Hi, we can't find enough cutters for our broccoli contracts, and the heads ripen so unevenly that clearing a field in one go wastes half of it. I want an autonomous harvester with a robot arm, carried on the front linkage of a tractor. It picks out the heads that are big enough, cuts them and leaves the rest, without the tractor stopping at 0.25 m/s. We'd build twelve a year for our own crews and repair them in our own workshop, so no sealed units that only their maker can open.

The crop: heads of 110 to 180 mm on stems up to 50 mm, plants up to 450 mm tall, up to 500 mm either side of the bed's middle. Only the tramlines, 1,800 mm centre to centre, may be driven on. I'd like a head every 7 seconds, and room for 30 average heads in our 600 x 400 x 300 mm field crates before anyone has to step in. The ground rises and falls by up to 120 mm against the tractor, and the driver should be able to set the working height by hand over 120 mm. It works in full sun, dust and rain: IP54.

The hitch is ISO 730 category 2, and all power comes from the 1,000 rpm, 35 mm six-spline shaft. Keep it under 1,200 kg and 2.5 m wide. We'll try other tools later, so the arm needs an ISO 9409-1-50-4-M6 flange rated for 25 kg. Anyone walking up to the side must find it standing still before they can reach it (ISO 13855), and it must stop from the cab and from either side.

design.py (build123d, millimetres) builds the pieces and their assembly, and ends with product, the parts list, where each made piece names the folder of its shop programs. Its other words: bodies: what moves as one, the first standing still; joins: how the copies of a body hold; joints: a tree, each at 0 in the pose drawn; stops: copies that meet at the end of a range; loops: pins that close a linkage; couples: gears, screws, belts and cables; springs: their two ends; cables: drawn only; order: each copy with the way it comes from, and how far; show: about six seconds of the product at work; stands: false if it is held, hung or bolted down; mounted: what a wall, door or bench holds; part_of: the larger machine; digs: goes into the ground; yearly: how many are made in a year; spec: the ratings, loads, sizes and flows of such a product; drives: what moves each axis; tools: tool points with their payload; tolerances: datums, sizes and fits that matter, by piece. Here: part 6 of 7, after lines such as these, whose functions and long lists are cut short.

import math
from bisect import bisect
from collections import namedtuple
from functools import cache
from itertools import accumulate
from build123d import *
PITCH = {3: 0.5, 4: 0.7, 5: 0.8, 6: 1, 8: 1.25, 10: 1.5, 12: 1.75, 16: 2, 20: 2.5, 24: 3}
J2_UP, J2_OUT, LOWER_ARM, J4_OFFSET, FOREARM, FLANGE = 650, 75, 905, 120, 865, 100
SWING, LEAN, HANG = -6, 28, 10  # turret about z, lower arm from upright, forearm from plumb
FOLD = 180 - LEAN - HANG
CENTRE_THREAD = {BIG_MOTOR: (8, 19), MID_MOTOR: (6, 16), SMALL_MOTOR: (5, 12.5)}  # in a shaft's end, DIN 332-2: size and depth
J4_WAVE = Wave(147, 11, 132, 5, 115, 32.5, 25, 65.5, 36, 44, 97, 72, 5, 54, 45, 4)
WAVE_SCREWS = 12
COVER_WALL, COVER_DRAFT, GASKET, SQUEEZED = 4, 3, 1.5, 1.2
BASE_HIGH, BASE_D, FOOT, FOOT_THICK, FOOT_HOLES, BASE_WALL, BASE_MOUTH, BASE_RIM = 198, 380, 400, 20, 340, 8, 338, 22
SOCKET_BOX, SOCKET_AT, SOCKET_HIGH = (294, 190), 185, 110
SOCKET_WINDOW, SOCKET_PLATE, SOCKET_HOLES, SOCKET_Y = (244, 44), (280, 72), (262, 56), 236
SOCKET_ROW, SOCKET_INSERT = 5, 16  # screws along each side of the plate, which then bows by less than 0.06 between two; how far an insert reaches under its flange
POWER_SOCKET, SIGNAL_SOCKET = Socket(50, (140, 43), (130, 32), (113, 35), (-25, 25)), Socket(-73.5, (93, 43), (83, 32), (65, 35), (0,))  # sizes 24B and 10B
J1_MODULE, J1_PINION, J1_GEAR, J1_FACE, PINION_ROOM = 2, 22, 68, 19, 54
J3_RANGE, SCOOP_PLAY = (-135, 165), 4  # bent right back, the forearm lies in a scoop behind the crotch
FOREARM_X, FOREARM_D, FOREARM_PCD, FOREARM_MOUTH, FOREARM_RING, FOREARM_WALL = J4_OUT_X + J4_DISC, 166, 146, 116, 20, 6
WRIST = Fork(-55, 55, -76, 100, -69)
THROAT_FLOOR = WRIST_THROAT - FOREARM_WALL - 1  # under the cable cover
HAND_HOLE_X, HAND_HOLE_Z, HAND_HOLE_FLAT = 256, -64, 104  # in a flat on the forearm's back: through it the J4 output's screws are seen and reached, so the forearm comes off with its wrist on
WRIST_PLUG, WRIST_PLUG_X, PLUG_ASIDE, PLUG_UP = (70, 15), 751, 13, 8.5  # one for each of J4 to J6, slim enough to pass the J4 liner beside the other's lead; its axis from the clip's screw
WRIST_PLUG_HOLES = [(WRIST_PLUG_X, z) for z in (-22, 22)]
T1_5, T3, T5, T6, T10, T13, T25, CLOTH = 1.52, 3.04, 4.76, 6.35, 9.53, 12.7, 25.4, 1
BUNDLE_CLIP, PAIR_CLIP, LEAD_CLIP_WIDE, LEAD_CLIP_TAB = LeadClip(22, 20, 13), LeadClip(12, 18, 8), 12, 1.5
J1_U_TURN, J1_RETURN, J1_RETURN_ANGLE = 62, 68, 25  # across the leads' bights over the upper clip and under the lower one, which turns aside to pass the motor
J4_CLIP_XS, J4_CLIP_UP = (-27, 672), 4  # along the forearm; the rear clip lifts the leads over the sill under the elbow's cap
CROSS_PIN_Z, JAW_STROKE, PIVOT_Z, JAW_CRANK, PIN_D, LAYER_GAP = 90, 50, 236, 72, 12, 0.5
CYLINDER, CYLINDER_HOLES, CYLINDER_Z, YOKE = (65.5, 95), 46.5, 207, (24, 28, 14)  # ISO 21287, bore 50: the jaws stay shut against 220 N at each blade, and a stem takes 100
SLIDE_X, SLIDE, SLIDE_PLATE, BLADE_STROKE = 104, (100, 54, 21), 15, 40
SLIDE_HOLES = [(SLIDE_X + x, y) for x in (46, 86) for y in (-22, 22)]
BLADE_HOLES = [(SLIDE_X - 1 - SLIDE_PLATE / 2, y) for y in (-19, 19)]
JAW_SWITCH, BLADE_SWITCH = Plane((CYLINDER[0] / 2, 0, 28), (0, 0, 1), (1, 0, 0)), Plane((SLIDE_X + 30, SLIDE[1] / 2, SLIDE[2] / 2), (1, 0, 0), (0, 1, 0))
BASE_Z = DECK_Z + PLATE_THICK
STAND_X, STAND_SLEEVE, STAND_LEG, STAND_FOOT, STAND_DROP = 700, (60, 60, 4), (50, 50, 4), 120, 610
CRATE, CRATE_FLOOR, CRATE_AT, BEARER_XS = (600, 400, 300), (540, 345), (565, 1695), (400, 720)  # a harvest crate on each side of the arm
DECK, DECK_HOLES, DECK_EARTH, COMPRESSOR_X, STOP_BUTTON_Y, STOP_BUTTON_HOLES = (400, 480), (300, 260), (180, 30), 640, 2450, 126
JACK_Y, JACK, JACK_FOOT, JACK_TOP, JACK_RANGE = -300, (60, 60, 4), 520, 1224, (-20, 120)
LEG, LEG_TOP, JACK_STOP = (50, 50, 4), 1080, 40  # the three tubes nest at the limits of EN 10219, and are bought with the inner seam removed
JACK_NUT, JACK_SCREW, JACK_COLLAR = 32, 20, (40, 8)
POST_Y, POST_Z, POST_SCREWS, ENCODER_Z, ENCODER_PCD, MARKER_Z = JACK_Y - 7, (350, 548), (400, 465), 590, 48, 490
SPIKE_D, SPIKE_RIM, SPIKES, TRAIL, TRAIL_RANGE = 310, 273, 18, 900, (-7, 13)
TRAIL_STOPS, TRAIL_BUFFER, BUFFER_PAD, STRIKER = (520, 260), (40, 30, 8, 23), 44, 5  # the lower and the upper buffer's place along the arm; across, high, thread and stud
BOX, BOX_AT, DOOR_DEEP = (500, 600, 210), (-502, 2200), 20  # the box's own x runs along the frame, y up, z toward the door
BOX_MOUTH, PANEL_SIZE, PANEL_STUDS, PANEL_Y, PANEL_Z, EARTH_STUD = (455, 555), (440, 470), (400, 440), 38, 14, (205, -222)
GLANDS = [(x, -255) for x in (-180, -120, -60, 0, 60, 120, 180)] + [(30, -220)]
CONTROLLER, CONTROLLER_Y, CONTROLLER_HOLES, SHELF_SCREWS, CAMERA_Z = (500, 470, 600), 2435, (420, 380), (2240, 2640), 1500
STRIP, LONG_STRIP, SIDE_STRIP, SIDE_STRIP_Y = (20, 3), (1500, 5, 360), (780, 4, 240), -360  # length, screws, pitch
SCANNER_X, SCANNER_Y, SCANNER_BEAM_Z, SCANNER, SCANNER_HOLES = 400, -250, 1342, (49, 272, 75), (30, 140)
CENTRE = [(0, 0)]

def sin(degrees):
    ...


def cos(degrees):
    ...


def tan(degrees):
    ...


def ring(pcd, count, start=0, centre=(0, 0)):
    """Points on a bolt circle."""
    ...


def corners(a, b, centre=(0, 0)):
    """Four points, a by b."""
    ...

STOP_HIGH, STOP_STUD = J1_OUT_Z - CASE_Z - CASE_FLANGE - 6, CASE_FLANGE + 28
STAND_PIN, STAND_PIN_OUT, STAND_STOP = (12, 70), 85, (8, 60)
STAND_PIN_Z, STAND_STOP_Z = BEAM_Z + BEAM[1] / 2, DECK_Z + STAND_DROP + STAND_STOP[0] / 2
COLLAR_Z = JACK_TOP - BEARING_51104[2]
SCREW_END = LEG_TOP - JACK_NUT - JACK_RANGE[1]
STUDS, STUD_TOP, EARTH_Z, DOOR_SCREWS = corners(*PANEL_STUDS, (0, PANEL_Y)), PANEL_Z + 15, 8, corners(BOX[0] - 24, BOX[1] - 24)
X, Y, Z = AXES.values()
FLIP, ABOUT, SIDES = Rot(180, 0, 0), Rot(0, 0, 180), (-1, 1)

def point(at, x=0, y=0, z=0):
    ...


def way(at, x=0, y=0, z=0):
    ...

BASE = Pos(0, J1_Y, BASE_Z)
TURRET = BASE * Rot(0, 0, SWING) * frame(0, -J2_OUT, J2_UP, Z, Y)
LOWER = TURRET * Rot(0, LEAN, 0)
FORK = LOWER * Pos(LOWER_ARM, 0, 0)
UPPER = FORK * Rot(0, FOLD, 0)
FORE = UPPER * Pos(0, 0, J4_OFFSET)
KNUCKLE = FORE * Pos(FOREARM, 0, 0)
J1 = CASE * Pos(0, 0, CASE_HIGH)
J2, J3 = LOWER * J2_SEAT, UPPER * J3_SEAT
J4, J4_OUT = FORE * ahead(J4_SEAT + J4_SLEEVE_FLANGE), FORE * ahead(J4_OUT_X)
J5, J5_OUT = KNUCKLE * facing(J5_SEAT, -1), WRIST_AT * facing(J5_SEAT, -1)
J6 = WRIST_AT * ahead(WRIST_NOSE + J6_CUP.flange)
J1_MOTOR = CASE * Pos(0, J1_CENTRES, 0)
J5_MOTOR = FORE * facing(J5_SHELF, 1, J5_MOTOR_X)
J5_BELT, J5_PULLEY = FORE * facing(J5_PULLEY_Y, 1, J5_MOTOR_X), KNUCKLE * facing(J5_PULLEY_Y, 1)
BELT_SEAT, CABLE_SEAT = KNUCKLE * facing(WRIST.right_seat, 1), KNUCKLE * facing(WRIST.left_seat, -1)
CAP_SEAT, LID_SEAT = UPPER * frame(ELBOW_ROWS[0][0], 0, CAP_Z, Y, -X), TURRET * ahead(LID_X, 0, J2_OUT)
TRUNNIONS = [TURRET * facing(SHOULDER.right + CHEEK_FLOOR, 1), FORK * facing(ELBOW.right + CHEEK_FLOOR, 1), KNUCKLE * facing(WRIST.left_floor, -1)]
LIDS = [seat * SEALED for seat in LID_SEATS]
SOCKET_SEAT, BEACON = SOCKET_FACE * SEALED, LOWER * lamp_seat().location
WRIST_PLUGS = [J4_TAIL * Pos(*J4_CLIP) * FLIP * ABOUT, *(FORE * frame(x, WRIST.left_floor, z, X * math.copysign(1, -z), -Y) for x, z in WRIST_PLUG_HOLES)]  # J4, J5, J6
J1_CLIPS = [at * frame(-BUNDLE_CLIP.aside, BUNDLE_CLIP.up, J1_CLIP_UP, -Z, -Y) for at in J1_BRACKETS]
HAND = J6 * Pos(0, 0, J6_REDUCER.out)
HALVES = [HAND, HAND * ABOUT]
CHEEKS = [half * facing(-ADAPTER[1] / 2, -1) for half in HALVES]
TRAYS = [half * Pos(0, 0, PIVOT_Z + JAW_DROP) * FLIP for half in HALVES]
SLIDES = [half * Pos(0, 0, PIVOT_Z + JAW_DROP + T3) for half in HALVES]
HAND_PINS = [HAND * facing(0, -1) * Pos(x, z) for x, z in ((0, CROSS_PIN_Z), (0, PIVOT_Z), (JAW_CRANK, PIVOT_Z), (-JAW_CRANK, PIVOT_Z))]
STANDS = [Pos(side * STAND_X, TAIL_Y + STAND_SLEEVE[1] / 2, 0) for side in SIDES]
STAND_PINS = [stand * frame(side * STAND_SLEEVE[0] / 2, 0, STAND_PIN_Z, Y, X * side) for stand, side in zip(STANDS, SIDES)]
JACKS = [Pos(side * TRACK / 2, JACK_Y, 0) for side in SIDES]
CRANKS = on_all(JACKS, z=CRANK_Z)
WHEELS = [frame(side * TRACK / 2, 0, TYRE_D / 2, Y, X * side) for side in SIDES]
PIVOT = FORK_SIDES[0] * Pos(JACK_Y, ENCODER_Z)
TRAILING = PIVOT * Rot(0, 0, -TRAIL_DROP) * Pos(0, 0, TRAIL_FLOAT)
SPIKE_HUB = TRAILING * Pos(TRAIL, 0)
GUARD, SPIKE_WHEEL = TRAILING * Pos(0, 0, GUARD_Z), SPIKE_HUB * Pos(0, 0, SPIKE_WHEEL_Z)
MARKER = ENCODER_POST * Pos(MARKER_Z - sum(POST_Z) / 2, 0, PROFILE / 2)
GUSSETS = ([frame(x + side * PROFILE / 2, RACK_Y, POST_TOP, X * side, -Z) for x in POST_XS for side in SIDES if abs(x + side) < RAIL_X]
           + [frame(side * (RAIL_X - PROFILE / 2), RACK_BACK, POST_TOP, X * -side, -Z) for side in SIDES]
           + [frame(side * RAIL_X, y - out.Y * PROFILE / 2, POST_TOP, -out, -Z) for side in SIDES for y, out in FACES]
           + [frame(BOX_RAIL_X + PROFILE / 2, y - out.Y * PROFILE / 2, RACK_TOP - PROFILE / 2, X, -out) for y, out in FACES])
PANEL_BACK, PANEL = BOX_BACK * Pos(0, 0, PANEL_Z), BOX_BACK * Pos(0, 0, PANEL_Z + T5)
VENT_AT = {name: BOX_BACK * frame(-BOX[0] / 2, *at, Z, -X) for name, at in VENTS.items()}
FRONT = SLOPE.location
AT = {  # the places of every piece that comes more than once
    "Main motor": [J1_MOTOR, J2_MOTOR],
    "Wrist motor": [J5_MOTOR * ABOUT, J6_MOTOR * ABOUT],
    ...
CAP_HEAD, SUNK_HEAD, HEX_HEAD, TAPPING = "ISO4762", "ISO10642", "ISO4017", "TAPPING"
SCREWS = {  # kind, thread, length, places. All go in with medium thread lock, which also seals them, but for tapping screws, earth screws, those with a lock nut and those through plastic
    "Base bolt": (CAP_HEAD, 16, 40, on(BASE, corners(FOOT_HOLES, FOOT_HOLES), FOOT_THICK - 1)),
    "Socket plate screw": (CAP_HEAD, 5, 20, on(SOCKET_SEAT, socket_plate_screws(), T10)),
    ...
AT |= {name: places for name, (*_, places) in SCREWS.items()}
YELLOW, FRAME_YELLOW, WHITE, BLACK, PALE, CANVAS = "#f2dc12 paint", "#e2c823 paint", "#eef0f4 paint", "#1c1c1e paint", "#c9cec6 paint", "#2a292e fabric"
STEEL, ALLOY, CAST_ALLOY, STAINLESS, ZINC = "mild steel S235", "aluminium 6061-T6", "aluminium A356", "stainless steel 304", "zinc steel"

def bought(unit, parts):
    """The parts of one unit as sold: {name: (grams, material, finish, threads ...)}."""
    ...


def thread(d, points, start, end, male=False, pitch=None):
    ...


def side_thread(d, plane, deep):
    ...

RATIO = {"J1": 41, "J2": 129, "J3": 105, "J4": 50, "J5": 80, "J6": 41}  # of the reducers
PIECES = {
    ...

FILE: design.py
    **bought("wedge lock washer pair M6, DIN 25201", {"Lid lock washer": (0.8, "steel", ZINC)}),
    **bought("rubber-lined steel P-clip 22 x 12, for M4", {"J1 cable clip": (9, "steel", "black rubber")}),
    **bought("rubber-lined steel P-clip 12 x 12, for M4", {"J4 cable clip": (6, "steel", "black rubber")}),
    **bought("nylon cable strap 12 x 650", {"Hose strap": (12, "PA6", "#f2dc12 plastic")}),
    **bought("amber LED beacon 24 V 3 W, IP66, stud M12", {"Beacon base": (120, "PC", "#55565e plastic", thread(12, CENTRE, 0, -10, True)), "Beacon lens": (60, "PC", "#f58a3c plastic")}),
    **bought("compact air cylinder ISO 21287, 50 x 50, 6 bar, with magnetic piston and elbow throttles", {
        "Jaw cylinder": (620, "aluminium", "aluminium", thread(8, corners(CYLINDER_HOLES, CYLINDER_HOLES), 0, 16), side_thread(3, JAW_SWITCH, 6)),
        "Jaw cylinder rod": (190, "steel", "chrome", thread(10, CENTRE, CYLINDER[1] + 8, CYLINDER[1] - 8))}),
    **bought("twin-rod air cylinder 16 x 40, 6 bar, with magnetic piston", {
        "Blade cylinder": (220, "aluminium", "aluminium", thread(4, SLIDE_HOLES, 0, 10), side_thread(3, BLADE_SWITCH, 6)), "Blade slide": (110, "steel", "chrome", thread(4, BLADE_HOLES, SLIDE[2], SLIDE[2] - 10))}),
    **bought("magnetic cylinder switch 24 V, two switching points up to 50 apart, IP67", {"Cylinder switch": (10, "PA6", "black plastic")}),
    **bought("valve manifold, two 5/2 solenoid valves 24 V 1 W, three two-channel sensor inputs, IO-Link, IP65", {"Valve block": (290, "aluminium", "#55595e paint")}),
    **bought("ribbed tube plug 60 x 120", {"Beam plug": (40, "LDPE", "black plastic")}),
    **bought("ribbed tube plug 120 x 60", {"Mast plug": (40, "LDPE", "black plastic")}),
    **bought("ribbed tube plug 50 x 50", {"Stand plug": (12, "LDPE", "black plastic")}),
    **bought("linch pin DIN 11023 11 x 45, with spring ring", {"Keeper pin": (52, "steel", ZINC)}),
    **bought("ball lock pin 12 x 70", {"Stand pin": (110, "steel", "stainless steel")}),
    **bought("slotted spring pin ISO 8752 8 x 60", {"Stand stop": (15, "steel", ZINC)}),
    **bought("slotted spring pin ISO 8752 10 x 20", {"Hanger pin": (8, "steel", "blackened steel")}),
    **bought("nesting harvest crate 600 x 400 x 300, 25 kg", {"Crate": (2100, "HDPE", "#24262a plastic")}),
    **bought("end cap 45 x 45 for slotted profile", {"Post cap": (8, "PA6", "black plastic")}),
    **bought("light grey end cap 45 x 45 for slotted profile, UV stabilised", {"Rail cap": (8, "PA6", "#d7d9dc plastic")}),
    **bought("spacer sleeve M4, 8 x 22", {"Guard spacer": (2, "aluminium", "aluminium")}),
    **bought("V-ring seal V-16A, nitrile", {"V-ring": (1, "rubber NBR", "black rubber")}),
    **bought("rubber buffer 40 x 30 with steel cap, stud M8, 300 N/mm", {"Trail stop": (85, "rubber", "black rubber", thread(TRAIL_BUFFER[2], CENTRE, 0, -TRAIL_BUFFER[3], True))}),
    **bought("large washer ISO 7093 M8", {"Stop washer": (6, "steel", ZINC)}),
    **bought("slotted spring pin ISO 8752 6 x 30", {"Crank pin": (4, "steel", "blackened steel")}),
    **bought("implement wheel 5.00-10 on a hub with sealed bearings, bore 25", {"Tyre": (5200, "rubber", "#34322c rubber"), "Rim": (6500, "steel", "#c8501e paint")}),
    **bought("incremental encoder 58, 24 V, 2048 lines, IP67", {"Ground encoder": (240, "aluminium", "#1d2f78 paint", thread(4, ring(ENCODER_PCD, 3, 90), 0, -8)), "Ground encoder shaft": (40, "steel", "stainless steel")}),
    **bought("amber LED marker lamp 24 V 1 W, stud M6", {"Marker lamp": (110, "PC", "#e2641e plastic", thread(6, CENTRE, 0, -11, True))}),
    **bought("T-slot nut, slot 10, M8", {"Slot nut": (18, "steel", ZINC, thread(8, CENTRE, -1.5, -12))}),
    **bought("T-slot nut, slot 10, M6", {"Marker nut": (20, "steel", ZINC, thread(6, CENTRE, -1.5, -12))}),
    **bought("die-cast gusset 45 x 45 for slotted profile", {"Gusset": (55, "aluminium", WHITE)}),
    **bought("steel enclosure 500 x 600 x 210, IP55, with screwed door, two wall lugs, plate studs, earth stud, filter fan 24 V 4 W 55 m3/h and outlet filter under rain hoods", {  # ordered with its holes
        "Box body": (9250, "steel", PALE, thread(6, STUDS, STUD_TOP, PANEL_Z, True), thread(6, [EARTH_STUD], STUD_TOP, EARTH_Z, True), thread(6, DOOR_SCREWS, BOX[2] - 2, BOX[2] - 16)),
        "Box door": (5200, "steel", PALE), "Door seal": (40, "foam", "black rubber"), "Box fan": (420, "ABS", "#c9cec6 plastic"), "Box filter": (220, "ABS", "#c9cec6 plastic")}),
    **bought("bonded seal M8, 8.7 x 14 x 1, nitrile", {"Bonded seal": (1, "steel", ZINC)}),
    **bought("EPDM edge grommet for a 60 x 200 slot", {"Shelf grommet": (30, "rubber", "black rubber")}),
    **bought("cable gland M20 x 1.5, IP68, with an insert for one, two or three cables", {"Gland": (12, "PA6", "black plastic", thread(20, CENTRE, 0, -9, True, 1.5))}),
    **bought("gland nut M20 x 1.5", {"Gland nut": (2, "PA6", "black plastic", thread(20, CENTRE, 0, 4, False, 1.5))}),
    **bought("fanless industrial PC 24 V 90 W, with network switch and radio hub", {"Vision PC": (3200, "aluminium", "#3a3d42 paint")}),
    **bought("buffered power supply 230 V to 24 V 10 A, with fuses", {"Power supply": (1200, "aluminium", "aluminium")}),
    **bought("safety relay 24 V, three two-channel inputs, with monitored manual reset, three instant contacts and two delayed by 0.5 s", {"Safety relay": (450, "aluminium", "#e8c51c plastic")}),
    **bought("safety contactor pair 3 x 230 V 32 A, coil 24 V", {"Contactor": (900, "aluminium", "#8a8d90 plastic")}),
    **bought("robot controller 3 x 230 V 3 kVA: isolator, processor, six-axis amplifier with safe torque off, braking resistor, safety and tracking boards, in an IP54 cabinet with heat exchanger, on rubber mounts", {
        "Controller": (118000, "steel", "#8f9496 paint", thread(10, corners(*CONTROLLER_HOLES), 0, 16)), "Controller hood": (2000, "steel", BLACK)}),
    **bought("PTO generator 12 kVA 3 x 230 V, geared for 1000 rpm at its 35 mm six-spline stub, with breakers of 20 A and 10 A, insulation monitor and shaft guard", {
        "Generator": (114500, "steel", "#3c4043 paint", thread(10, corners(*DECK_HOLES), 0, 16)), "Shaft guard": (500, "PP", "black plastic")}),
    **bought("oil-free compressor 230 V 1.1 kW on a 20 l tank, with filter, regulator at 6 bar and soft-start dump valve", {"Compressor": (45000, "steel", "#3c4043 paint", thread(10, corners(*DECK_HOLES), 0, 16))}),
    **bought("emergency stop station, two NC contacts and a reset button, IP66", {"Stop station": (230, "PC", "#e8c51c plastic"), "Stop head": (25, "PC", "#c0281e plastic"), "Reset button": (5, "PC", "#2d62b5 plastic")}),
    **bought("outdoor safety laser scanner 24 V 7 W, type 3, PL d, 275 degrees, 4 m field, 90 ms, two safe outputs, IP65", {"Safety scanner": (1100, "aluminium", BLACK), "Scanner window": (100, "PC", "black plastic")}),
    **bought("monitoring camera 24 V 4 W, IP67", {"Camera": (260, "aluminium", BLACK)}),
    **bought("laser line scanner 24 V 13 W, gigabit Ethernet, IP67", {"Scanner": (1300, "aluminium", "#45484d paint", thread(5, corners(*SCANNER_HOLES), 0, -10))}),
    **{name: {"bought": part} for name, part in (("Dowel", "ISO2338 6x20"), ("Base dowel", "ISO2338 12x30"), ("Turret washer", "ISO7089 M12"), ("Pin clip", "DIN6799 9"), ("Axle washer", "ISO7089 M20"), ("Axle nut", "ISO7040 M20"), ("Post nut", "ISO7040 M20"), ("Panel nut", "ISO7040 M6"), ("Earth nut", "ISO4032 M6"), ("Spike nut", "ISO7040 M10"), ("Lock nut", "ISO7040 M8"), ("Standoff", "STANDOFF M3x14"))},
    **{name: {"bought": f"{kind} {'' if kind == TAPPING else 'M'}{m}x{long}", "finish": "zinc flake steel"} for name, (kind, m, long, _) in SCREWS.items()},
}
for name, (motor, (m, deep)) in zip(("Main", "Elbow", "Wrist"), CENTRE_THREAD.items()):
    PIECES[f"{name} motor rotor"]["threads"] = thread(m, CENTRE, motor.shaft_long, motor.shaft_long - deep)
PIECES["Sleeve nut"] = {"bought": "ISO4032 M10", "finish": FRAME_YELLOW}
PIECES["Stop post"]["threads"] = thread(20, CENTRE, -16, -STOP_STUD, True)
PIECES["Jack screw"]["threads"] = thread(JACK_SCREW, CENTRE, SCREW_END - COLLAR_Z, -75, True)
PIECES["Jack nut"]["threads"] = thread(JACK_SCREW, CENTRE, -JACK_NUT, 8)
PIECES["Hose strap"]["flexible"] = True
PIECES["Ear bolt"]["finish"] = FRAME_YELLOW
for part in ("stator", "rotor", "brake", "encoder"):
    AT[f"Main motor {part}"], AT[f"Wrist motor {part}"] = AT["Main motor"], AT["Wrist motor"]


def each(*names):
    """All copies of these pieces."""
    return [f"{name}-{k + 1}" for name in names for k in range(len(AT.get(name, CENTRE)))]


def share(k, count, *names):
    """The k-th of count equal shares of their copies."""
    return [copy for name in names for n in [len(each(name)) // count] for copy in each(name)[k * n:(k + 1) * n]]


def motor_case(name):
    return [f"{name} {part}" for part in ("stator", "brake", "encoder")]


def motor_parts(name):
    return [*motor_case(name), f"{name} rotor"]


def reducer_parts(joint):
    return each(*(f"{joint} reducer {part}" for part in ("case", "output", "input")))


# ---------------------------------------------------------------- bodies, joins and joints

HANDS = ("left", "right")
TRUNNION_SET, COVER_SET = ("Trunnion", "Trunnion liner", "Trunnion inner ring", "Trunnion screw"), ("Joint gasket", "Joint cover", "Joint cover screw")
SWITCH_SET, ANCHOR_SET = ("Cylinder switch", "Switch screw"), ("Spring post", "Spring anchor")
TURRET_CLIP, HATCH_CLIP, ELBOW_CLIP, FOREARM_CLIP = zip(each("J1 cable clip", "J4 cable clip"), each("Clip screw, thread lock"))
PINS, NIPPLES, PLUGS, SPIGOT_RINGS, PILOT_RINGS = (each(name) for name in ("Clocking pin", "Grease nipple", "Grease plug", "Main spigot ring", "Pilot ring"))
BODIES = {
    "frame": each("Side rail"),
    "J1 rotor": ["Main motor rotor-1", *each("J1 pinion", "Pinion washer", "Pinion screw")],
    "J1 input": each("J1 reducer input", "J1 gear", "J1 gear screw"),
    "turret": each("Turret", "J1 reducer output", "Tube seal", "Turret screw", "Turret washer", "Stop screw", "J2 reducer output", "J2 hub", "J2 output screw", "Service lid")
    + share(0, 2, "Lid gasket", "Lid lock washer", "Lid screw", "J1 clip bracket", "Hub screw", *COVER_SET) + share(0, 3, "Clip bracket screw", *TRUNNION_SET) + [*PINS[2:5], NIPPLES[1], *TURRET_CLIP],
    "J2 rotor": ["Main motor rotor-2", "J2 reducer input-1", "J2 input screw-1"],
    "lower arm": each("Lower arm", "J2 motor plate", "J2 reducer case", "J2 case screw", "J3 reducer output", "J3 hub", "J3 output screw", "Beacon base", "Beacon lens")
    + share(1, 2, *motor_case("Main motor"), "Hub screw", *COVER_SET) + share(1, 3, "Motor screw", *TRUNNION_SET) + share(0, 2, "Long clocking pin", "Hose holder", "Holder screw")
    + ["Trunnion outer ring-1", "Access plug-1", "Hatch plug-1", *PINS[5:], NIPPLES[2], PLUGS[2], SPIGOT_RINGS[1], PILOT_RINGS[1]],
    "J3 rotor": each("Elbow motor rotor", "J3 reducer input", "J3 input screw"),
    "elbow": each("Elbow housing", "J3 motor plate", "J3 reducer case", "J3 case screw", *motor_case("Elbow motor"), "Cap gasket", "Elbow cap", "Cap screw", "J4 sleeve", "J4 reducer case", "J4 case screw", "J4 stator",
                  "J4 outer ring", "J4 brake", "J4 brake screw", "J4 encoder", "J4 encoder screw", "Elbow pilot ring") + share(2, 3, "Motor screw") + share(1, 2, "Long clocking pin", "Hose holder", "Holder screw")
    + ["Trunnion outer ring-2", *each("Access plug")[1:], "Wrist plug-1", "Wrist plug screw-1", PLUGS[3], PILOT_RINGS[2], "J4 clip bracket-1", *share(2, 3, "Clip bracket screw"), *ELBOW_CLIP],
    "J4 rotor": each("J4 reducer input", "J4 shaft", "J4 shaft screw", "J4 rotor", "J4 inner ring", "J4 brake disc", "J4 encoder ring"),
    "forearm": each("Forearm", "Forearm flange", "Forearm screw", "J4 reducer output", "J4 output screw", "J4 liner", "Hose strap", "J5 motor plate", "J5 motor screw", "J5 plate screw", "J5 reducer case",
                    "J5 case screw", "J5 belt", "Belt gasket", "Belt cover", "Belt cover screw", "Cable gasket", "Cable cover", "Cable cover screw", "Diamond pin")
    + share(0, 2, *motor_case("Wrist motor")) + share(2, 3, *TRUNNION_SET) + ["Dowel-1", *FOREARM_CLIP] + [copy for name in ("Hatch plug", "Wrist plug", "Wrist plug screw") for copy in each(name)[1:]],
    "J5 rotor": ["Wrist motor rotor-1", "J5 motor pulley-1"],
    "J5 input": each("J5 reducer input", "J5 driven pulley", "J5 pulley screw"),
    "wrist": each("Wrist housing", "J5 reducer output", "J5 output screw", "J6 motor plate", "J6 motor screw", "J6 reducer case", "J6 case screw", "Wrist spigot ring", "Wrist pilot ring") + share(1, 2, *motor_case("Wrist motor")) + ["Trunnion outer ring-3"],
    "J6 rotor": ["Wrist motor rotor-2", "J6 reducer input-1", "J6 input screw-1"],
    "hand": each("J6 reducer output", "Tool adapter", "Adapter screw", "Valve block", "Valve screw", "Hand cheek", "Cheek screw", "Cylinder bridge", "Jaw cylinder", "Cylinder screw") + share(1, 4, "Hand pin", "Pin clip")
    + share(0, 3, *SWITCH_SET) + ["Dowel-2"],
    "jaw rod": each("Jaw cylinder rod", "Rod yoke") + share(0, 4, "Hand pin", "Pin clip"),
    **{f"jaw {k + 1}": share(k, 2, "Jaw arm", "Jaw tray", "Pad plate", "Jaw pad", "Blade cylinder", "Slide screw") + share(k + 2, 4, "Hand pin", "Pin clip") + share(k + 1, 3, *SWITCH_SET) for k in range(2)},
    **{f"blade {k + 1}": share(k, 2, "Blade slide", "Blade", "Blade screw") for k in range(2)},
    **{f"push rod {k + 1}": share(k, 4, "Push rod") for k in range(4)},
    **{f"{hand} leg": share(k, 2, "Jack leg", "Jack nut", "Nut screw", "Fork beam", "Axle", "Axle spacer", "Axle washer", "Axle nut") for k, hand in enumerate(HANDS)},
    **{f"{hand} crank": share(k, 2, "Jack screw", "Stop washer", "Washer screw", "Thrust shaft washer", "Crank hub", "Crank arm", "Crank handle", "Crank pin") for k, hand in enumerate(HANDS)},
    **{f"{hand} wheel": share(k, 2, "Tyre", "Rim") for k, hand in enumerate(HANDS)},
    **{f"{hand} stand": share(k, 2, "Stand leg", "Stand foot", "Stand stop", "Stand plug") for k, hand in enumerate(HANDS)},
    **{f"{hand} stand pin": share(k, 2, "Stand pin") for k, hand in enumerate(HANDS)},
    "trailing arm": each("Trailing arm", "Spike housing", "Clamp ring", "Housing screw", "Spike outer ring", "Encoder belt", "Belt guard", "Guard spacer", "Guard screw") + share(1, 2, *ANCHOR_SET),
    "spiked wheel": each("Spike shaft", "Spike inner ring", "Bearing spacer", "Pulley spacer", "Spike pulley", "Wheel spacer", "V-ring", "Spiked wheel", "Depth band", "Spike nut"),
    "encoder shaft": each("Ground encoder shaft", "Encoder pulley"),
}
BODIES["left leg"] += each("Encoder fork side", "Encoder plate", "Encoder post", "Post cap", "Post screw", "Marker lamp", "Marker nut", "Ground encoder", "Trail pivot", "Pivot screw", "Buffer pad", "Trail stop", "Trail spring")
BODIES["left leg"] += ["Fork side-1", *share(0, 2, *ANCHOR_SET)]
BODIES["right leg"] += each("Fork side")[1:]
BODIES["blade 2"] += each("Blade shim")


def joined(how, firsts, seconds):
    """Every one of the first with every one of the second."""
    return [[a, b, how] for a in firsts for b in seconds]


def paired(how, firsts, seconds):
    """Each of the first with its share of the second."""
    return [[firsts[k * len(firsts) // len(seconds)], b, how] for k, b in enumerate(seconds)]


BEAMS = each("Front beam", "Cross beam", "Rack beam")
JOINS = [
    *joined("weld", each("Side rail"), BEAMS),
    *joined("weld", each("Arm plate"), ["Cross beam-1", "Rack beam-1"]),
    *joined("weld", each("Deck"), ["Cross beam-2", "Rack beam-2"]),
    *joined("weld", each("Front spine"), ["Rack beam-1", "Cross beam-2"]),
    *joined("weld", each("Rear spine"), ["Cross beam-2", "Rack beam-2"]),
    *joined("weld", each("Crate bearer"), ["Cross beam-1", "Rack beam-1"]),
    *joined("weld", ["Rack beam-2"], each("Mast post", "Lower lug", "Stand sleeve")),
    *joined("weld", each("Mast bar"), each("Mast post", "Top lug")),
    *joined("weld", ["Cross beam-2"], each("Mast strut")),
    *(join for a, b in (("Mast post", "Mast strut"), ("Side rail", "Jack plate"), ("Jack plate", "Jack sleeve"), ("Jack sleeve", "Sleeve nut"), ("Jack tube", "Jack cap"), ("Jack tube", "Jack stop"), ("Jack leg", "Fork beam"), ("Crank hub", "Crank arm"), ("Crank arm", "Crank handle"),
                        ("Stand leg", "Stand foot"), ("Spiked wheel", "Depth band"),
                        ("Jaw tray", "Jaw arm"), ("Pad plate", "Jaw arm"), ("Canopy head rail", "Canopy rib"), ("Canopy foot rail", "Canopy rib"), ("Canopy head rail", "Roof rail"), ("Canopy foot rail", "Sill rail"), ("Canopy post", "Roof rail"),
                        ("Canopy post", "Sill rail"), ("Canopy back rail", "Canopy post"), ("Roof rail", "Beam hanger")) for join in paired("weld", each(a), each(b))),
    *paired("weld", each("Fork beam"), each("Encoder fork side", "Fork side")),
    *paired("weld", each("Encoder fork side", "Encoder plate"), each("Buffer pad")),
    *paired("press", BEAMS, each("Beam plug")[:10]),
    *paired("press", each("Side rail"), each("Beam plug")[10:]),
    *paired("press", each("Lower arm", "Elbow housing", "Wrist housing"), each("Trunnion outer ring")),
    *(join for a, b in (("Mast bar", "Mast plug"), ("Gear case", "J1 cable tube"), ("Stop post", "Stop buffer"), ("J4 sleeve", "J4 outer ring"), ("J4 shaft", "J4 inner ring"),
                        ("Forearm flange", "J4 liner"), ("Trunnion", "Trunnion liner"), ("J1 reducer output", "Tube seal"), ("Crank hub", "Crank pin"),
                        ("Stand leg", "Stand stop"), ("Stand leg", "Stand plug"), ("Beam hanger", "Hanger pin"), ("Encoder post", "Post cap"), ("Top rail", "Rail cap"), ("Wheel spacer", "V-ring"),
                        ("Spike housing", "Spike outer ring"), ("Mounting plate", "Standoff"), ("Shelf", "Shelf grommet")) for join in paired("press", each(a), each(b))),
    *paired("press", each("Forearm flange", "Tool adapter", "Forearm flange", "Forearm flange", "Arm plate", "Arm plate"), each("Dowel", "Diamond pin", "Base dowel", "Base diamond pin")),
    *paired("press", each("Arm base", "Gear case", "Turret", "J2 hub", "J2 hub", "J3 hub", "J3 hub", "Lower arm", "Elbow housing"), each("Clocking pin", "Long clocking pin")),
    *paired("snap", each("Lower pin", "Top pin"), each("Keeper pin")),
    *paired("snap", each("Lower arm", "Forearm", "Forearm"), each("Hatch plug")),
    *joined("snap", ["Box body-1"], each("Box fan", "Box filter")),
    *paired("rests", [crate for crate in each("Crate") for _ in BEARER_XS], share(0, 2, "Crate bearer")),
    *paired("glue", each("Pad plate"), each("Jaw pad")),
    ["Box door-1", "Door seal-1", "glue"],  # foamed in place by the enclosure's maker
    *paired("glue", each("Trunnion"), each("Trunnion inner ring")),
    ["J4 sleeve-1", "J4 stator-1", "glue"],
    *joined("glue", each("J4 shaft"), each("J4 rotor", "J4 brake disc", "J4 encoder ring")),  # retaining compound, here and on the two pulleys
    *paired("glue", ["Wrist motor rotor-1", "Ground encoder shaft-1"], each("J5 motor pulley", "Encoder pulley")),
    ["Forearm-1", "Hose strap-1", "tie"],
    *joined("sew", each("Front sheet"), each("Hem band", "Seam band", "Roof sheet")),
    *joined("sew", each("Roof sheet"), each("Side curtain")),
]


def hinge(name, parent, at, axis, span=None, pose=0, moves=None, **more):
    return {"name": name, "type": "hinge", "on": parent, "moves": moves or name, "at": point(at), "axis": way(at, *axis), **({"range": [end - pose for end in span]} if span else {}), **more}


def slide(name, parent, at, axis, span, moves=None, **more):
    return {**hinge(name, parent, at, axis, span, 0, moves, **more), "type": "slide"}


# J1 to J6 have the arm's own ranges. On the rig the controller's safety board (two channels) holds arm and hand inside the side rails, behind the canopy and before the white frame,
# and the safety scanners stop it before anyone comes within reach of that space.
JOINTS = [
    hinge("J1", "frame", BASE, Z, (-170, 170), SWING, "turret"),
    hinge("J2", "turret", TURRET, Y, (-100, 140), LEAN, "lower arm"),
    hinge("J3", "lower arm", FORK, Y, J3_RANGE, FOLD, "elbow"),
    hinge("J4", "elbow", FORE, X, (-200, 200), 0, "forearm"),
    hinge("J5", "forearm", KNUCKLE, Y, (-145, 145), HANG, "wrist"),
    hinge("J6", "wrist", HAND, Z, (-270, 270), 0, "hand"),
    *(hinge(name, parent, at, Z) for name, parent, at in (("J1 input", "frame", J1), ("J1 rotor", "frame", J1_MOTOR), ("J2 rotor", "lower arm", J2), ("J3 rotor", "elbow", J3), ("J4 rotor", "elbow", J4),
                                                          ("J5 input", "forearm", J5_PULLEY), ("J5 rotor", "forearm", J5_BELT), ("J6 rotor", "wrist", J6))),
    slide("jaws", "hand", HAND_PINS[0], -Y, (0, JAW_STROKE), "jaw rod"),
    *(hinge(f"jaw {k + 1}", "hand", HAND_PINS[1], Z) for k in range(2)),
    *(hinge(f"push rod {k + 1}", "jaw rod", HAND_PINS[0], Z) for k in range(4)),
    *(slide(f"blade {k + 1}", f"jaw {k + 1}", at * Pos(SLIDE_X, 0, SLIDE[2] / 2), -X, (0, BLADE_STROKE)) for k, at in enumerate(SLIDES)),
    *(slide(f"{hand} leg", "frame", JACKS[k] * Pos(0, 0, LEG_TOP), -Z, JACK_RANGE, holds_by=share(k, 2, "Jack nut", "Jack screw")) for k, hand in enumerate(HANDS)),
    *(hinge(f"{hand} crank", "frame", CRANKS[k], Z) for k, hand in enumerate(HANDS)),
    *(hinge(f"{hand} wheel", f"{hand} leg", WHEELS[k], Z * SIDES[k]) for k, hand in enumerate(HANDS)),
    *(slide(f"{hand} stand pin", "frame", STAND_PINS[k], Z, (0, STAND_PIN_OUT), comes_out=True) for k, hand in enumerate(HANDS)),
    *(slide(f"{hand} stand", "frame", STANDS[k] * Pos(0, 0, STAND_PIN_Z), -Z, (0, STAND_DROP), after={f"{hand} stand pin": STAND_PIN_OUT}, holds_by=share(k, 2, "Stand pin", "Stand leg")) for k, hand in enumerate(HANDS)),
    hinge("trailing arm", "left leg", TRAILING, Z, TRAIL_RANGE),
    hinge("spiked wheel", "trailing arm", SPIKE_HUB, Z),
    hinge("encoder shaft", "left leg", PIVOT, Z),
]
COUPLES = [
    *({"follows": follower, "drive": joint, "ratio": sign * RATIO[joint], "between": each(f"{joint} reducer input", f"{joint} reducer {part}"), "unit": True}
      for joint, follower, sign, part in (("J1", "J1 input", -1, "output"), ("J2", "J2 rotor", 1, "case"), ("J3", "J3 rotor", 1, "case"), ("J4", "J4 rotor", -1, "output"), ("J5", "J5 input", -1, "output"), ("J6", "J6 rotor", 1, "output"))),
    {"follows": "J1 rotor", "drive": "J1 input", "ratio": -J1_GEAR / J1_PINION, "between": each("J1 pinion", "J1 gear")},
    {"follows": "J5 rotor", "drive": "J5 input", "between": each("J5 motor pulley", "J5 driven pulley"), "belt": "J5 belt-1"},
    {"follows": "encoder shaft", "drive": "spiked wheel", "between": each("Encoder pulley", "Spike pulley"), "belt": "Encoder belt-1"},
    *({"follows": f"{hand} leg", "drive": f"{hand} crank", "ratio": PITCH[JACK_SCREW] / 360, "between": share(k, 2, "Jack nut", "Jack screw")} for k, hand in enumerate(HANDS)),
]
DRIVES = [  # the lesser of the reducer's rating and the motor's torque through it, at 0.8 for cycloidal and 0.65 for strain wave gearing; a cylinder's pull and push at 6 bar
    *({"joint": joint, "by": [f"{motor} stator-{k}", f"{motor} rotor-{k}"], "rated": rated, "peak": peak, "speed": speed, "brake": True}
      for joint, motor, k, rated, peak, speed in (("J1", "Main motor", 1, 980, 2400, 205), ("J2", "Main motor", 2, 1225, 3000, 205), ("J3", "Elbow motor", 1, 460, 1225, 260), ("J4", "J4", 1, 76, 200, 415),
                                                  ("J5", "Wrist motor", 1, 63, 137, 415), ("J6", "Wrist motor", 2, 41, 100, 880))),
    {"joint": "jaws", "by": each("Jaw cylinder", "Jaw cylinder rod"), "rated": 1050, "peak": 1170, "speed": 250},
    *({"joint": f"blade {k + 1}", "by": share(k, 2, "Blade cylinder", "Blade slide"), "rated": 180, "peak": 240, "speed": 500} for k in range(2)),
]


# ---------------------------------------------------------------- order of assembly

WORLD = Pos(0, 0, 0)


def put(copies, at=WORLD, toward=Z, travel=50, **more):
    return {"put": each(copies) if isinstance(copies, str) and copies[0] != "@" else [copies] if isinstance(copies, str) else copies, "from": way(at, *toward), "travel": travel, **more}


def first(*copies):
    return {"put": list(copies)}


def fit(copies, travel=None, toward=Z):
    """Steps that bring copies in along their own axes, those that point alike together."""
    steps = {}
    for copy in each(copies) if isinstance(copies, str) else copies:
        name, k = copy.rsplit("-", 1)
        at = AT[name][int(k) - 1]
        steps.setdefault(tuple(round(v, 3) + 0 for v in way(at, *toward)), put([], at, toward, travel or SCREWS[name][2] + 15))["put"].append(copy)
    return list(steps.values())


def tucked(copy, *moves):
    """A copy that comes in round a corner; its moves are in its own axes, from its place outward."""
    name, k = copy.rsplit("-", 1)
    at = AT[name][int(k) - 1]
    return {"put": [copy], "path": [[a - b for a, b in zip(point(at, *move), point(at))] for move in moves]}


def group(name, *steps):
    return {"group": name, "steps": list(steps)}


def geared_motor(joint, at, motor, screws, rings, *more):
    """A motor on its plate, with the reducer over its shaft and an O-ring under each."""
    return group(f"{joint} drive", first(f"{joint} motor plate-1"), put(rings[:1], at, -Z, 10), put(motor, at, -Z, 60), *fit(screws, 200), put(f"{joint} reducer input", at, Z, 40), *fit(f"{joint} input screw"),
                 put(rings[1:], at, Z, 60), put(reducer_parts(joint)[:2], at, Z, 60), *more)


def trunnion(k, travel):
    return [step for name in ("Trunnion", "Trunnion screw", "Trunnion liner") for step in fit(share(k, 3, name), travel)]


def forked(joint, k, link, at, fork, travel):
    """A link goes into its fork, and hub and trunnion pin it from outside."""
    return [put(f"@{link}", fork, X, travel), put(f"{joint} hub", at, Z, 70), *fit(PINS[3 + 2 * k:5 + 2 * k], 80), *fit(f"{joint} output screw", 80), *fit(share(k, 2, "Hub screw"), 50), *fit([NIPPLES[1 + k]], 80), *trunnion(k, 70)]


def lidded(k, lid, travel):
    return [*fit(share(k, 2, "Lid gasket"), travel), put(lid, LIDS[k], Z, travel), *fit(share(k, 2, "Lid lock washer"), travel), *fit(share(k, 2, "Lid screw"), travel)]


def clipped(clip):
    """A clip is closed round the leads, and its screw draws it tight."""
    return [step for copy in clip for step in fit([copy], 40)]


def fitted(k, count, names, travel):
    """The k-th of each of these pieces, one after the other."""
    return [step for name in names for step in fit(share(k, count, name), travel)]


def trunnion_bearing(k):
    return put(share(k, 3, "Trunnion outer ring", "Trunnion inner ring"), TRUNNIONS[k], Z, 30)


ARM_ORDER = [
    first("Arm base-1"),
    put("Socket gasket", travel=120), put("Socket plate", travel=120), *fit("Socket plate screw", 100), put(each("Arm socket", "Signal socket"), travel=120), *fit("Socket screw", 110),
    group("J1 motor", first(*share(0, 2, *motor_parts("Main motor"))), put("J1 pinion", travel=40), put("Pinion washer", travel=10), *fit("Pinion screw")),
    group("J1 reducer", first(*reducer_parts("J1")), put("J1 gear", J1, -Z, 30), *fit("J1 gear screw"), *fit(PLUGS[1:2], 20)),
    group("J1 drive", first("Gear case-1"), put("J1 cable tube", J1, -Z, 150), put(PILOT_RINGS[:1], J1, -Z, 10), put("@J1 motor", J1, -Z, 60), *fit(share(0, 3, "Motor screw"), 200),
          put(SPIGOT_RINGS[:1], travel=80), put("@J1 reducer", travel=140), *fit(PINS[1:2], 80), *fit("J1 case screw", 80), put("Tube seal", travel=40),
          put("Stop post", travel=160), put("Post nut", toward=-Z, travel=40), put("Stop buffer", travel=60), *fit([NIPPLES[0], PLUGS[0]], 50)),
    put("@J1 drive", travel=210), *fit(PINS[:1], 160), *fit("Gear case screw", 160),
    group("turret", first("Turret-1"), *fit("Stop screw")),
    put("@turret", travel=60), *fit(PINS[2:3], 500), *fit("Turret washer", 500), *fit("Turret screw", 500),
    *fit(["J1 clip bracket-1"], 500), *fit(share(0, 3, "Clip bracket screw"), 500), *clipped(TURRET_CLIP), *lidded(0, "Service lid", 420),
    geared_motor("J2", J2, share(1, 2, *motor_parts("Main motor")), share(1, 3, "Motor screw"), [PILOT_RINGS[1], SPIGOT_RINGS[1]], *fit(PLUGS[2:3], 20)),
    group("lower arm", first("Lower arm-1"), put("@J2 drive", J2, Z, 300), *fit(["Long clocking pin-1"], 100), *fit("J2 case screw", 100), trunnion_bearing(0), *fit(["Access plug-1"], 20)),
    *forked("J2", 0, "lower arm", J2, LOWER, 300),
    geared_motor("J3", J3, each(*motor_parts("Elbow motor")), share(2, 3, "Motor screw"), ["Elbow pilot ring-1", PILOT_RINGS[2]], *fit(PLUGS[3:], 20)),
    group("J4 core", first(*reducer_parts("J4")), put("J4 shaft", J4, -Z, 20), *fit("J4 shaft screw", 110), put("J4 rotor", J4, -Z, 90)),
    group("J4 motor", first("J4 sleeve-1"), put("J4 stator", J4, Z, 90), put(each("J4 outer ring", "J4 inner ring"), J4, -Z, 20), put("@J4 core", J4, Z, 150),
          put(each("J4 brake", "J4 brake disc"), J4, -Z, 50), *fit("J4 brake screw", 60), put(each("J4 encoder", "J4 encoder ring"), J4, -Z, 30), *fit("J4 encoder screw")),
    group("elbow", first("Elbow housing-1"), put("@J3 drive", J3, Z, 250), *fit(["Long clocking pin-2"], 90), *fit("J3 case screw", 90), trunnion_bearing(1), *fit(each("Access plug")[1:], 20),
          put("@J4 motor", J4, Z, 180), *fit("J4 case screw", 60), *fit(["Wrist plug-1"], 100), *fit(["Wrist plug screw-1"], 100)),
    *forked("J3", 1, "elbow", J3, FORK, 300),
    group("forearm flange", first("Forearm flange-1"), put("J4 liner", J4, Z, 200), put(["Dowel-1", *each("Diamond pin")], J4, Z, 30)),
    group("forearm", first("Forearm-1"), put("@forearm flange", J4, -Z, 30), *fit("Forearm screw")),
    put("@forearm", J4, Z, 190),
    *(tucked(copy, Z * (HAND_HOLE_X - FOREARM_X), X * -x - Y * y, Y * -FOREARM_D) for copy, (x, y) in zip(each("J4 output screw"), ring(J4_WAVE.out_pcd, WAVE_SCREWS))), *fit(each("Hatch plug")[1:], 300),
    group("wrist", first("Wrist housing-1"), trunnion_bearing(2)),
    put("@wrist", FORE, X, 200), put(reducer_parts("J5"), J5, -Z, 70), *fit("J5 case screw", 60), *fit("J5 output screw", 150), *trunnion(2, 60), *fit(each("Wrist plug")[1:], 30), *fit(each("Wrist plug screw")[1:]),
    put("J5 driven pulley", J5, -Z, 20), *fit("J5 pulley screw"),
    group("J5 motor", first("J5 motor plate-1"), put(share(0, 2, *motor_parts("Wrist motor")), J5_MOTOR, -Z, 40), *fit("J5 motor screw", 130), put("J5 motor pulley", J5_MOTOR, Z, 25)),
    put("@J5 motor", J5_MOTOR, Z, 160), {"put": each("J5 belt"), "in_place": "wound"}, *fit("J5 plate screw", 50),  # an endless belt, slipped on before the plate is drawn back
    geared_motor("J6", J6, share(1, 2, *motor_parts("Wrist motor")), each("J6 motor screw"), each("Wrist pilot ring", "Wrist spigot ring")),
    put("@J6 drive", J6, Z, 170), *fit("J6 case screw", 50), put(each("Beacon base", "Beacon lens"), BEACON, Z, 30),
    group("elbow clip", first("J4 clip bracket-1"), *clipped(ELBOW_CLIP)),
    {"put": ["@elbow clip"], "path": [list(Vector(way(FORE, *toward)) * travel) for toward, travel in ((Z, 15), (-X, 160))]}, *fit(share(2, 3, "Clip bracket screw"), 160), *clipped(FOREARM_CLIP),
    *fit("Joint gasket", 20), *fit("Joint cover", 30), *fit("Joint cover screw", 45),
    *(step for name, cover, seat in (("Belt", "Belt cover", BELT_SEAT), ("Cable", "Cable cover", CABLE_SEAT), ("Cap", "Elbow cap", CAP_SEAT)) for step in (put(f"{name} gasket", seat, Z, 40), put(cover, seat, Z, 40))),
    *fit("Belt cover screw", 45), *fit("Cable cover screw"), *fit("Cap screw", 60), *fit(["Hatch plug-1"], 30), *fit("Hose holder", 30), *fit("Holder screw"), {"put": each("Hose strap"), "in_place": "tied"},
]
HAND_ORDER = [
    put("Tool adapter", HAND, Z, 20), put(["Dowel-2"], HAND, Z, 40), *fit("Adapter screw"), put("Valve block", HAND, -X, 20), *fit("Valve screw", 50),
    group("jaw cylinder", first(*each("Jaw cylinder", "Jaw cylinder rod")), put("Rod yoke", HAND, -Z, 20), put("Cylinder bridge", HAND, Z, 20), *fit("Cylinder screw"), *fitted(0, 3, SWITCH_SET, 20)),
    put(["Hand cheek-1"], CHEEKS[0], Z, 20), *fit(each("Cheek screw")[:2]), put("@jaw cylinder", HAND, Z, 200), *fit(each("Cheek screw")[2:4]), put(["Hand cheek-2"], CHEEKS[1], Z, 20), *fit(share(1, 2, "Cheek screw")),
    *(step for k in range(2) for step in (
        group(f"jaw {k + 1}", first(f"Jaw tray-{k + 1}"), put(share(k, 2, "Jaw arm"), TRAYS[k], Z, 30), put(share(k, 2, "Pad plate"), HALVES[k], -X, 30), put(share(k, 2, "Blade cylinder", "Blade slide"), SLIDES[k], Z, 20),
              *fit(share(k, 2, "Slide screw"), 30), *fitted(k + 1, 3, SWITCH_SET, 60), *[put("Blade shim", SLIDES[k], Z, 20)] * k, put(share(k, 2, "Blade"), SLIDES[k], Z, 20), *fit(share(k, 2, "Blade screw")),
              *(put([pad], HALVES[k], -X, 100) for pad in share(k, 2, "Jaw pad"))),
        put(f"@jaw {k + 1}", HALVES[k], X, 120), put(share(k, 2, "Push rod"), HALVES[k], X, 120))),
    *fit("Hand pin", 125), *fit("Pin clip", 25, -X),
]
FRAME_ORDER = [
    first(*each("Side rail")), put(BEAMS, toward=-Z), put(each("Front spine", "Rear spine", "Crate bearer"), toward=-Z, travel=130), put(each("Arm plate", "Deck", "Mast post")),
    put("Mast strut", toward=Z - Y, travel=100), put("Mast bar"), put(each("Lower lug", "Top lug", "Stand sleeve"), toward=Y, travel=100),
    put("Jack plate", toward=-Y), put("Jack sleeve", toward=-Y), put("Sleeve nut", toward=-Y), *fit(each("Beam plug", "Mast plug"), 30, X), *fit("Ear bolt"),
    *(step for k, hand in enumerate(HANDS) for step in (group(f"{hand} stand", first(f"Stand leg-{k + 1}"), put(share(k, 2, "Stand foot"), toward=-Z, travel=10)), put(f"@{hand} stand", toward=-Z, travel=760))),
    *fit("Stand stop", 70), *fit("Stand plug", 30, X), *fit("Stand pin", STAND_PIN_OUT),
    *fit(each("Stop station", "Stop head", "Reset button"), 30), *fit(each("Safety scanner", "Scanner window"), 30), *fit("Station screw", 130),
    *fit("Earth screw"), put(each("Generator", "Shaft guard", "Compressor"), travel=30), *fit(each("Mount screw")[:8], 150),
]

JACK_ORDER = [step for k, (hand, sides) in enumerate(zip(HANDS, (["Encoder fork side-1", "Fork side-1"], each("Fork side")[1:]))) for step in (
    group(f"{hand} screw", first(f"Jack screw-{k + 1}"), put(share(k, 2, "Jack nut"), toward=-Z, travel=170), put(share(k, 2, "Stop washer"), toward=-Z, travel=10), *fit(share(k, 2, "Washer screw")),
          put(share(k, 2, "Thrust shaft washer", "Thrust housing washer"), travel=50)),
    group(f"{hand} tube", first(f"Jack tube-{k + 1}"), put(share(k, 2, "Jack cap"), travel=10), put(share(k, 2, "Jack stop"), toward=Y)),
    group(f"{hand} jack", first(f"Fork beam-{k + 1}"), put(sides[:1], toward=-X), put(sides[1:], toward=X), *fit(["Buffer pad-1"], 20)[k:], put(share(k, 2, "Jack leg")),
          put(f"@{hand} screw", travel=180), *fit(share(k, 2, "Nut screw")), put(f"@{hand} tube", travel=750)),
    put(f"@{hand} jack", toward=-Z, travel=560), *fit(share(k, 2, "Sleeve bolt")), *fit([NIPPLES[3 + k]], 20),
    group(f"{hand} crank", first(f"Crank hub-{k + 1}"), put(share(k, 2, "Crank arm"), travel=10), put(share(k, 2, "Crank handle"), travel=10)),
    put(f"@{hand} crank", travel=40), put(share(k, 2, "Crank pin"), toward=-Y, travel=40),
    put(share(k, 2, "Tyre", "Rim"), toward=-Z, travel=400), put(share(k, 2, "Axle spacer"), toward=-Z, travel=300), *fit(share(k, 2, "Axle"), 280), *fit(share(k, 2, "Axle washer"), 40), *fit(share(k, 2, "Axle nut"), 40))]
ENCODER_ORDER = [
    group("spike hub", first("Spike housing-1"), put(["Spike outer ring-1", "Spike inner ring-1"], SPIKE_HUB, Z, 20), put("Bearing spacer", SPIKE_HUB, -Z, 40), put(["Spike outer ring-2", "Spike inner ring-2"], SPIKE_HUB, -Z, 20),
          put("Trailing arm", SPIKE_HUB, Z, 10), put("Clamp ring", SPIKE_HUB, Z, 10), *fit("Housing screw"), put("Spike shaft", SPIKE_HUB, -Z, 90), put("Pulley spacer", SPIKE_HUB), put("Spike pulley", SPIKE_HUB),
          *fitted(1, 2, ANCHOR_SET, 70)),
    group("spiked wheel", first("Spiked wheel-1"), put("Depth band", SPIKE_HUB, Z, 10)),
    group("ground encoder", first("Encoder plate-1"), *fitted(1, 2, ("Buffer pad", "Trail stop"), 30), put(each("Ground encoder", "Ground encoder shaft"), PIVOT, -Z, 50),
          put("@spike hub", PIVOT, Z, 40), put("Trail pivot", PIVOT, Z, 40), *fit("Pivot screw"),
          put("Encoder pulley", PIVOT, Z, 30), {"put": each("Encoder belt"), "in_place": "wound"},  # endless too, it goes on with its pulleys
          put("Guard spacer", GUARD), put("Belt guard", GUARD), *fit("Guard screw"), *(put(name, SPIKE_HUB) for name in ("Wheel spacer", "V-ring", "@spiked wheel")), put("Spike nut", SPIKE_HUB, Z, 70)),
    *fit(["Trail stop-1"], 30), put("@ground encoder", PIVOT, -Z, 80), group("encoder post", first("Encoder post-1"), put("Marker nut", travel=80), put("Post cap", toward=-Z, travel=20)), put("@encoder post", PIVOT, -Z, 60),
    *fit("Post screw", 70), put("Marker lamp", MARKER, Z, 20), *fitted(0, 2, ANCHOR_SET, 70), put("Trail spring", PIVOT, -Z, 40),
]
SLOT_NUTS, GUSSET_COUNT = each("Slot nut"), len(GUSSETS)
RAIL_NUTS, POST_NUTS, OTHER_NUTS = SLOT_NUTS[:GUSSET_COUNT], SLOT_NUTS[GUSSET_COUNT:2 * GUSSET_COUNT], SLOT_NUTS[2 * GUSSET_COUNT:]
RACK_ORDER = [
    put(each("Outer post", "Inner post"), travel=30), *fit("Foot screw", 280), put(POST_NUTS[:-2] + OTHER_NUTS[6:8], travel=480),
    *(step for k in range(3) for step in (group(f"shelf rail {k + 1}", first(f"Depth rail-{k + 1}"), put(OTHER_NUTS[2 * k:2 * k + 2], toward=Y, travel=500)), put(f"@shelf rail {k + 1}", toward=X, travel=60))),
    put(["Depth rail-4"], toward=X, travel=60), *fit("Shelf rail screw", 80), put("Shelf", travel=700), *fit("Shelf screw"), put("Shelf grommet"),
    put(each("Controller", "Controller hood"), travel=700), *fit(each("Mount screw")[8:]),
    group("panel", first("Mounting plate-1"), put("Standoff", PANEL, -Z, 20), put(each("Vision PC", "Power supply", "Safety relay", "Contactor"), PANEL), *fit("Unit screw", 140), put("Splitter board", PANEL), *fit("Board screw")),
    group("box", first("Box body-1"), put(each("Box fan", "Box filter"), VENT_AT["fan"], Z, 30), *fit("Gland", 20), *fit("Gland nut", 220), put("Earth nut", PANEL, Z, 220)),
    put("@box", travel=700), *fit("Bonded seal", 10), *fit("Box screw", 40), *fit(each("Lock nut")[:4], 25), put("@panel", PANEL, Z, 210), *fit("Panel nut", 200), put(each("Box door", "Door seal"), PANEL), *fit("Door screw"),
    group("front top rail", first("Top rail-1"), put([*RAIL_NUTS[:6], RAIL_NUTS[-2]], toward=X, travel=1900)), group("rear top rail", first("Top rail-2"), put([*RAIL_NUTS[6:8], RAIL_NUTS[-1]], toward=X, travel=1900)),
    put("@front top rail"), put("@rear top rail"), *fit("Top rail screw", 80), *fit("Rail cap", 20, -Z),
    *(step for k, hand in enumerate(HANDS) for step in (group(f"{hand} top rail", first(f"Depth rail-{k + 5}"), put(RAIL_NUTS[8 + 2 * k:10 + 2 * k], toward=Y, travel=800)), put(f"@{hand} top rail", travel=70))),
    group("box rail", first("Depth rail-7"), put(POST_NUTS[-2:] + OTHER_NUTS[-2:], toward=Y, travel=800)), put("@box rail", travel=70), *fit("Lug screw"),
    *(tucked(gusset, (X + Z) * 10, Y * 60) for gusset in each("Gusset")), *(tucked(copy, Z * 45, Y * 60) for copy in each("Gusset screw")),
    *fit("Camera", 20), *fit("Camera screw", 90),
]
STRIP_SCREWS, STRIP_COUNT = each("Strip screw"), LONG_STRIP[1]
CANOPY_ORDER = [
    first("Canopy head rail-1"), put("Canopy rib", FRONT, -Y), put("Canopy foot rail", FRONT, -Y), put(each("Roof rail", "Sill rail"), toward=Y), put("Canopy post", toward=Y), put("Canopy back rail"), put("Beam hanger", toward=-Z, travel=40),
    *(group(f"scanner {k + 1}", first(f"Scanner-{k + 1}"), put(share(k, 2, "Scanner bracket"), travel=10), *fit(share(k, 2, "Scanner screw"))) for k in range(2)),
    group("scanner beam", first("Scanner beam-1"), put(OTHER_NUTS[8:-2], toward=X, travel=1300), put("@scanner 1", toward=-Z), put("@scanner 2", toward=-Z), *fit("Bracket screw", 110)),
    put("@scanner beam", travel=200), *fit("Hanger pin", 30), *fit("Hanger screw"),
    put("Rear curtain", toward=Y * -1, travel=20), *fit(["Long strip-3"], 20), *fit(STRIP_SCREWS[2 * STRIP_COUNT:3 * STRIP_COUNT]),
    group("hood", first("Roof sheet-1"), put("Side curtain", toward=-Z, travel=40)),
    put("@hood", toward=Y, travel=950),  # hood and front sheet are sewn together first, and pulled over the frame as one
    group("front sheet", first("Front sheet-1"), put("Hem band", FRONT, Z, 10), put("Seam band", FRONT, Z, 10)),
    put("@front sheet", FRONT, Z, 60), *fit(each("Long strip")[:2] + each("Side strip"), 20), *fit(STRIP_SCREWS[:2 * STRIP_COUNT] + STRIP_SCREWS[3 * STRIP_COUNT:]),
]
ORDER = [
    *FRAME_ORDER, *JACK_ORDER, *ENCODER_ORDER,
    put(["J1 clip bracket-2"], travel=120), *fit(share(1, 3, "Clip bracket screw")),
    put(each("Base dowel", "Base diamond pin")), group("arm", *ARM_ORDER, *HAND_ORDER), put("@arm", travel=100), *(tucked(bolt, Z * 70, X * math.copysign(200, x)) for bolt, (x, _) in zip(each("Base bolt"), corners(FOOT_HOLES, FOOT_HOLES))),
    *clipped(HATCH_CLIP), *lidded(1, "Hatch lid", 150), *RACK_ORDER,
    group("canopy", *CANOPY_ORDER), put("@canopy", travel=900), *fit("Canopy bolt", 80), *fit(each("Lock nut")[4:], 80),
    put(each("Lower pin", "Top pin"), toward=X, travel=110), *fit("Keeper pin", 60), *(tucked(crate, Z * 230, X * side * 900) for crate, side in zip(each("Crate"), SIDES)),
]


# ---------------------------------------------------------------- cables: each is laid through corners, which it rounds

def leg(body_name, at, *points):
    return [(body_name, Vector(point(at, *p))) for p in points]


def fixed(*points):
    return leg("frame", WORLD, *points)


def lane(path, out, angle=0):
    """The same way for a neighbour in the bundle."""
    ways = [(b - a).normalized() for (_, a), (_, b) in zip(path, path[1:])]
    aside, laid_out = Plane((0, 0, 0), z_dir=ways[0]).from_local_coords((out * cos(angle), out * sin(angle))), []
    for (body_name, p), before, after in zip(path, [ways[0], *ways], [*ways, ways[-1]]):
        aside -= before * (aside.dot(before + after) / before.dot(before + after))
        laid_out.append((body_name, p + aside))
        aside -= after * aside.dot(after)
    return laid_out


def cable(d, path, bend=None, finish="black rubber"):
    runs = [b - a for (_, a), (_, b) in zip(path, path[1:])]
    need = [0, *(tan(a.get_angle(b) / 2) for a, b in zip(runs, runs[1:])), 0]
    room = [0.97 * run.length / (a + b + 1e-9) for run, a, b in zip(runs, need, need[1:])]
    through = [[path[0][0], list(path[0][1]), list(runs[0].normalized())]]
    for k, (body_name, p) in enumerate(path[1:-1]):
        reach = need[k + 1] * min(bend or 5 * d, room[k], room[k + 1])
        for run, side in ((runs[k], -1), (runs[k + 1], 1))[reach < 1:]:
            through.append([body_name, list(p + run.normalized() * side * reach), list(run.normalized())])
    return {"d": d, "finish": finish, "through": [*through, [path[-1][0], list(path[-1][1]), list(runs[-1].normalized())]]}


def gland(k, *inside):
    """From a terminal in the box out through a gland."""
    x, y = GLANDS[k]
    return leg("frame", PANEL, *inside, (x, y, inside[-1][2]))


def gland_y(k):
    return BOX_AT[1] - GLANDS[k][0]


# inside the arm. The harness is made whole, and is drawn in from the base with its motor plugs first
LEAD_BEND, JOINT_LOOP, WRIST_LOOP = 3.3, (90, 62), (48, 42)  # in diameters; a loop's radius, and its last straight to the axis


def service_loop(body_name, at, y, r, back):
    """One loose turn under a cover, from the cover's tail to the axis. It winds and unwinds as the joint turns, and the next tie is past the trunnion."""
    return leg(body_name, at, *((r * cos(a), y, r * sin(a)) for a in range(120, -91, -30)), (-back, y, -r), (-back, y, 0), (0, y, 0))


def lead(d, path):
    return cable(d, path, LEAD_BEND * d)


INSERT_Z, PLUG_Y, PLUG_ENDS = SOCKET_HIGH + SQUEEZED + T10 - SOCKET_INSERT, WRIST.left_floor - PLUG_UP, [WRIST_PLUG_X + side * WRIST_PLUG[0] / 2 for side in SIDES]
PLUG_Z, (J4_PLUG_X, _, J4_PLUG_Z) = WRIST_PLUG_HOLES[1][1] - PLUG_ASIDE, point(UPPER.inverse() * WRIST_PLUGS[0], 0, PLUG_ASIDE, PLUG_UP)
(RETURN,), (UPPER_CLIP_Z, LOWER_CLIP_Z) = ring(2 * J1_RETURN, 1, J1_RETURN_ANGLE), (point(clip)[2] - BASE_Z for clip in J1_CLIPS)
UPPER_BIGHT_Z, LOWER_BIGHT_Z = UPPER_CLIP_Z + (LEAD_CLIP_WIDE + J1_U_TURN) / 2, LOWER_CLIP_Z - (LEAD_CLIP_WIDE + J1_RETURN) / 2
LANES, PAIR_APART = {"J2": 342, "J3": 61, "J4": 125, "J5": 180, "J6": 235}, 6.4  # each lead's place round the bundle; the two that pass J4
TO_SHOULDER = (leg("frame", BASE, (POWER_SOCKET.x, SOCKET_Y, INSERT_Z), (POWER_SOCKET.x, SOCKET_Y, 55), (72, 160, 55), (115, 100, 62), (*RETURN, 62), (*RETURN, LOWER_BIGHT_Z), (0, 0, LOWER_BIGHT_Z),
                   (0, 0, LOWER_CLIP_Z + LEAD_CLIP_WIDE / 2))
               + leg("turret", BASE * Rot(0, 0, SWING), (0, 0, UPPER_CLIP_Z - LEAD_CLIP_WIDE / 2), (0, 0, UPPER_BIGHT_Z), (J1_U_TURN, 0, UPPER_BIGHT_Z))
               + leg("turret", TURRET, (-301, J1_U_TURN, J2_OUT), (-301, 110, J2_OUT), (-292, 166, 50), (-235, 176, 25), (-190, 177, 20), (-125, 207, 45)) + service_loop("turret", TURRET, 207, *JOINT_LOOP))
TO_CHEEK = TO_SHOULDER + leg("lower arm", LOWER, (0, 120, 0), (130, 116, 0), (560, 112, 0), (650, 133, 0), (720, 134, 10), (790, 174, 45))
TO_ELBOW = TO_CHEEK + service_loop("lower arm", FORK, 174, *JOINT_LOOP)


def through_j4(angle, side):
    """A wrist motor's lead. It spans freely, in one shallow bow, from the clip behind J4 to the one under the cable cover."""
    aside, (rear, front), half = side * PAIR_APART / 2, J4_CLIP_XS, LEAD_CLIP_WIDE / 2
    y = THROAT_FLOOR - PAIR_CLIP.up + aside
    behind = lead(6, lane(TO_ELBOW + leg("elbow", UPPER, (0, 104, 0), (-20, 104, 40)), 7, angle)[:-1]
                  + leg("elbow", UPPER, (-26 + 4 * side, 104 - 2 * side, 45), (-12 + 4 * side, 64, 130), (-15, 42 + 4 * side, 168), (-70, 20 + 4 * side, 165))
                  + leg("elbow", FORE, (-66, aside, J4_CLIP_UP), (rear + half, aside, J4_CLIP_UP)))
    beyond = lead(6, leg("forearm", FORE, (front - half - 8, y + 5 * tan(15), 0), (front - half - 3, y, 0), (front + half + 8, y, 0), (PLUG_ENDS[0] - 8, PLUG_Y, PLUG_Z * side), (PLUG_ENDS[0], PLUG_Y, PLUG_Z * side)))
    return {**behind, "through": behind["through"] + beyond["through"]}


def into_elbow(angle, *points):
    return lane(TO_ELBOW + leg("elbow", UPPER, (0, points[0][1], 0), points[0]), 7, angle)[:-1] + leg("elbow", UPPER, *points)


def j4_tail(d, aside, out, *points):
    """A flying lead of the J4 cartridge, from its plug; the points are in the cartridge's axes."""
    return lead(d, leg("elbow", UPPER, *((J4_PLUG_X + aside[0], y, J4_PLUG_Z + aside[1]) for y in (-WRIST_PLUG[0] / 2, -out))) + leg("elbow", J4, *points))
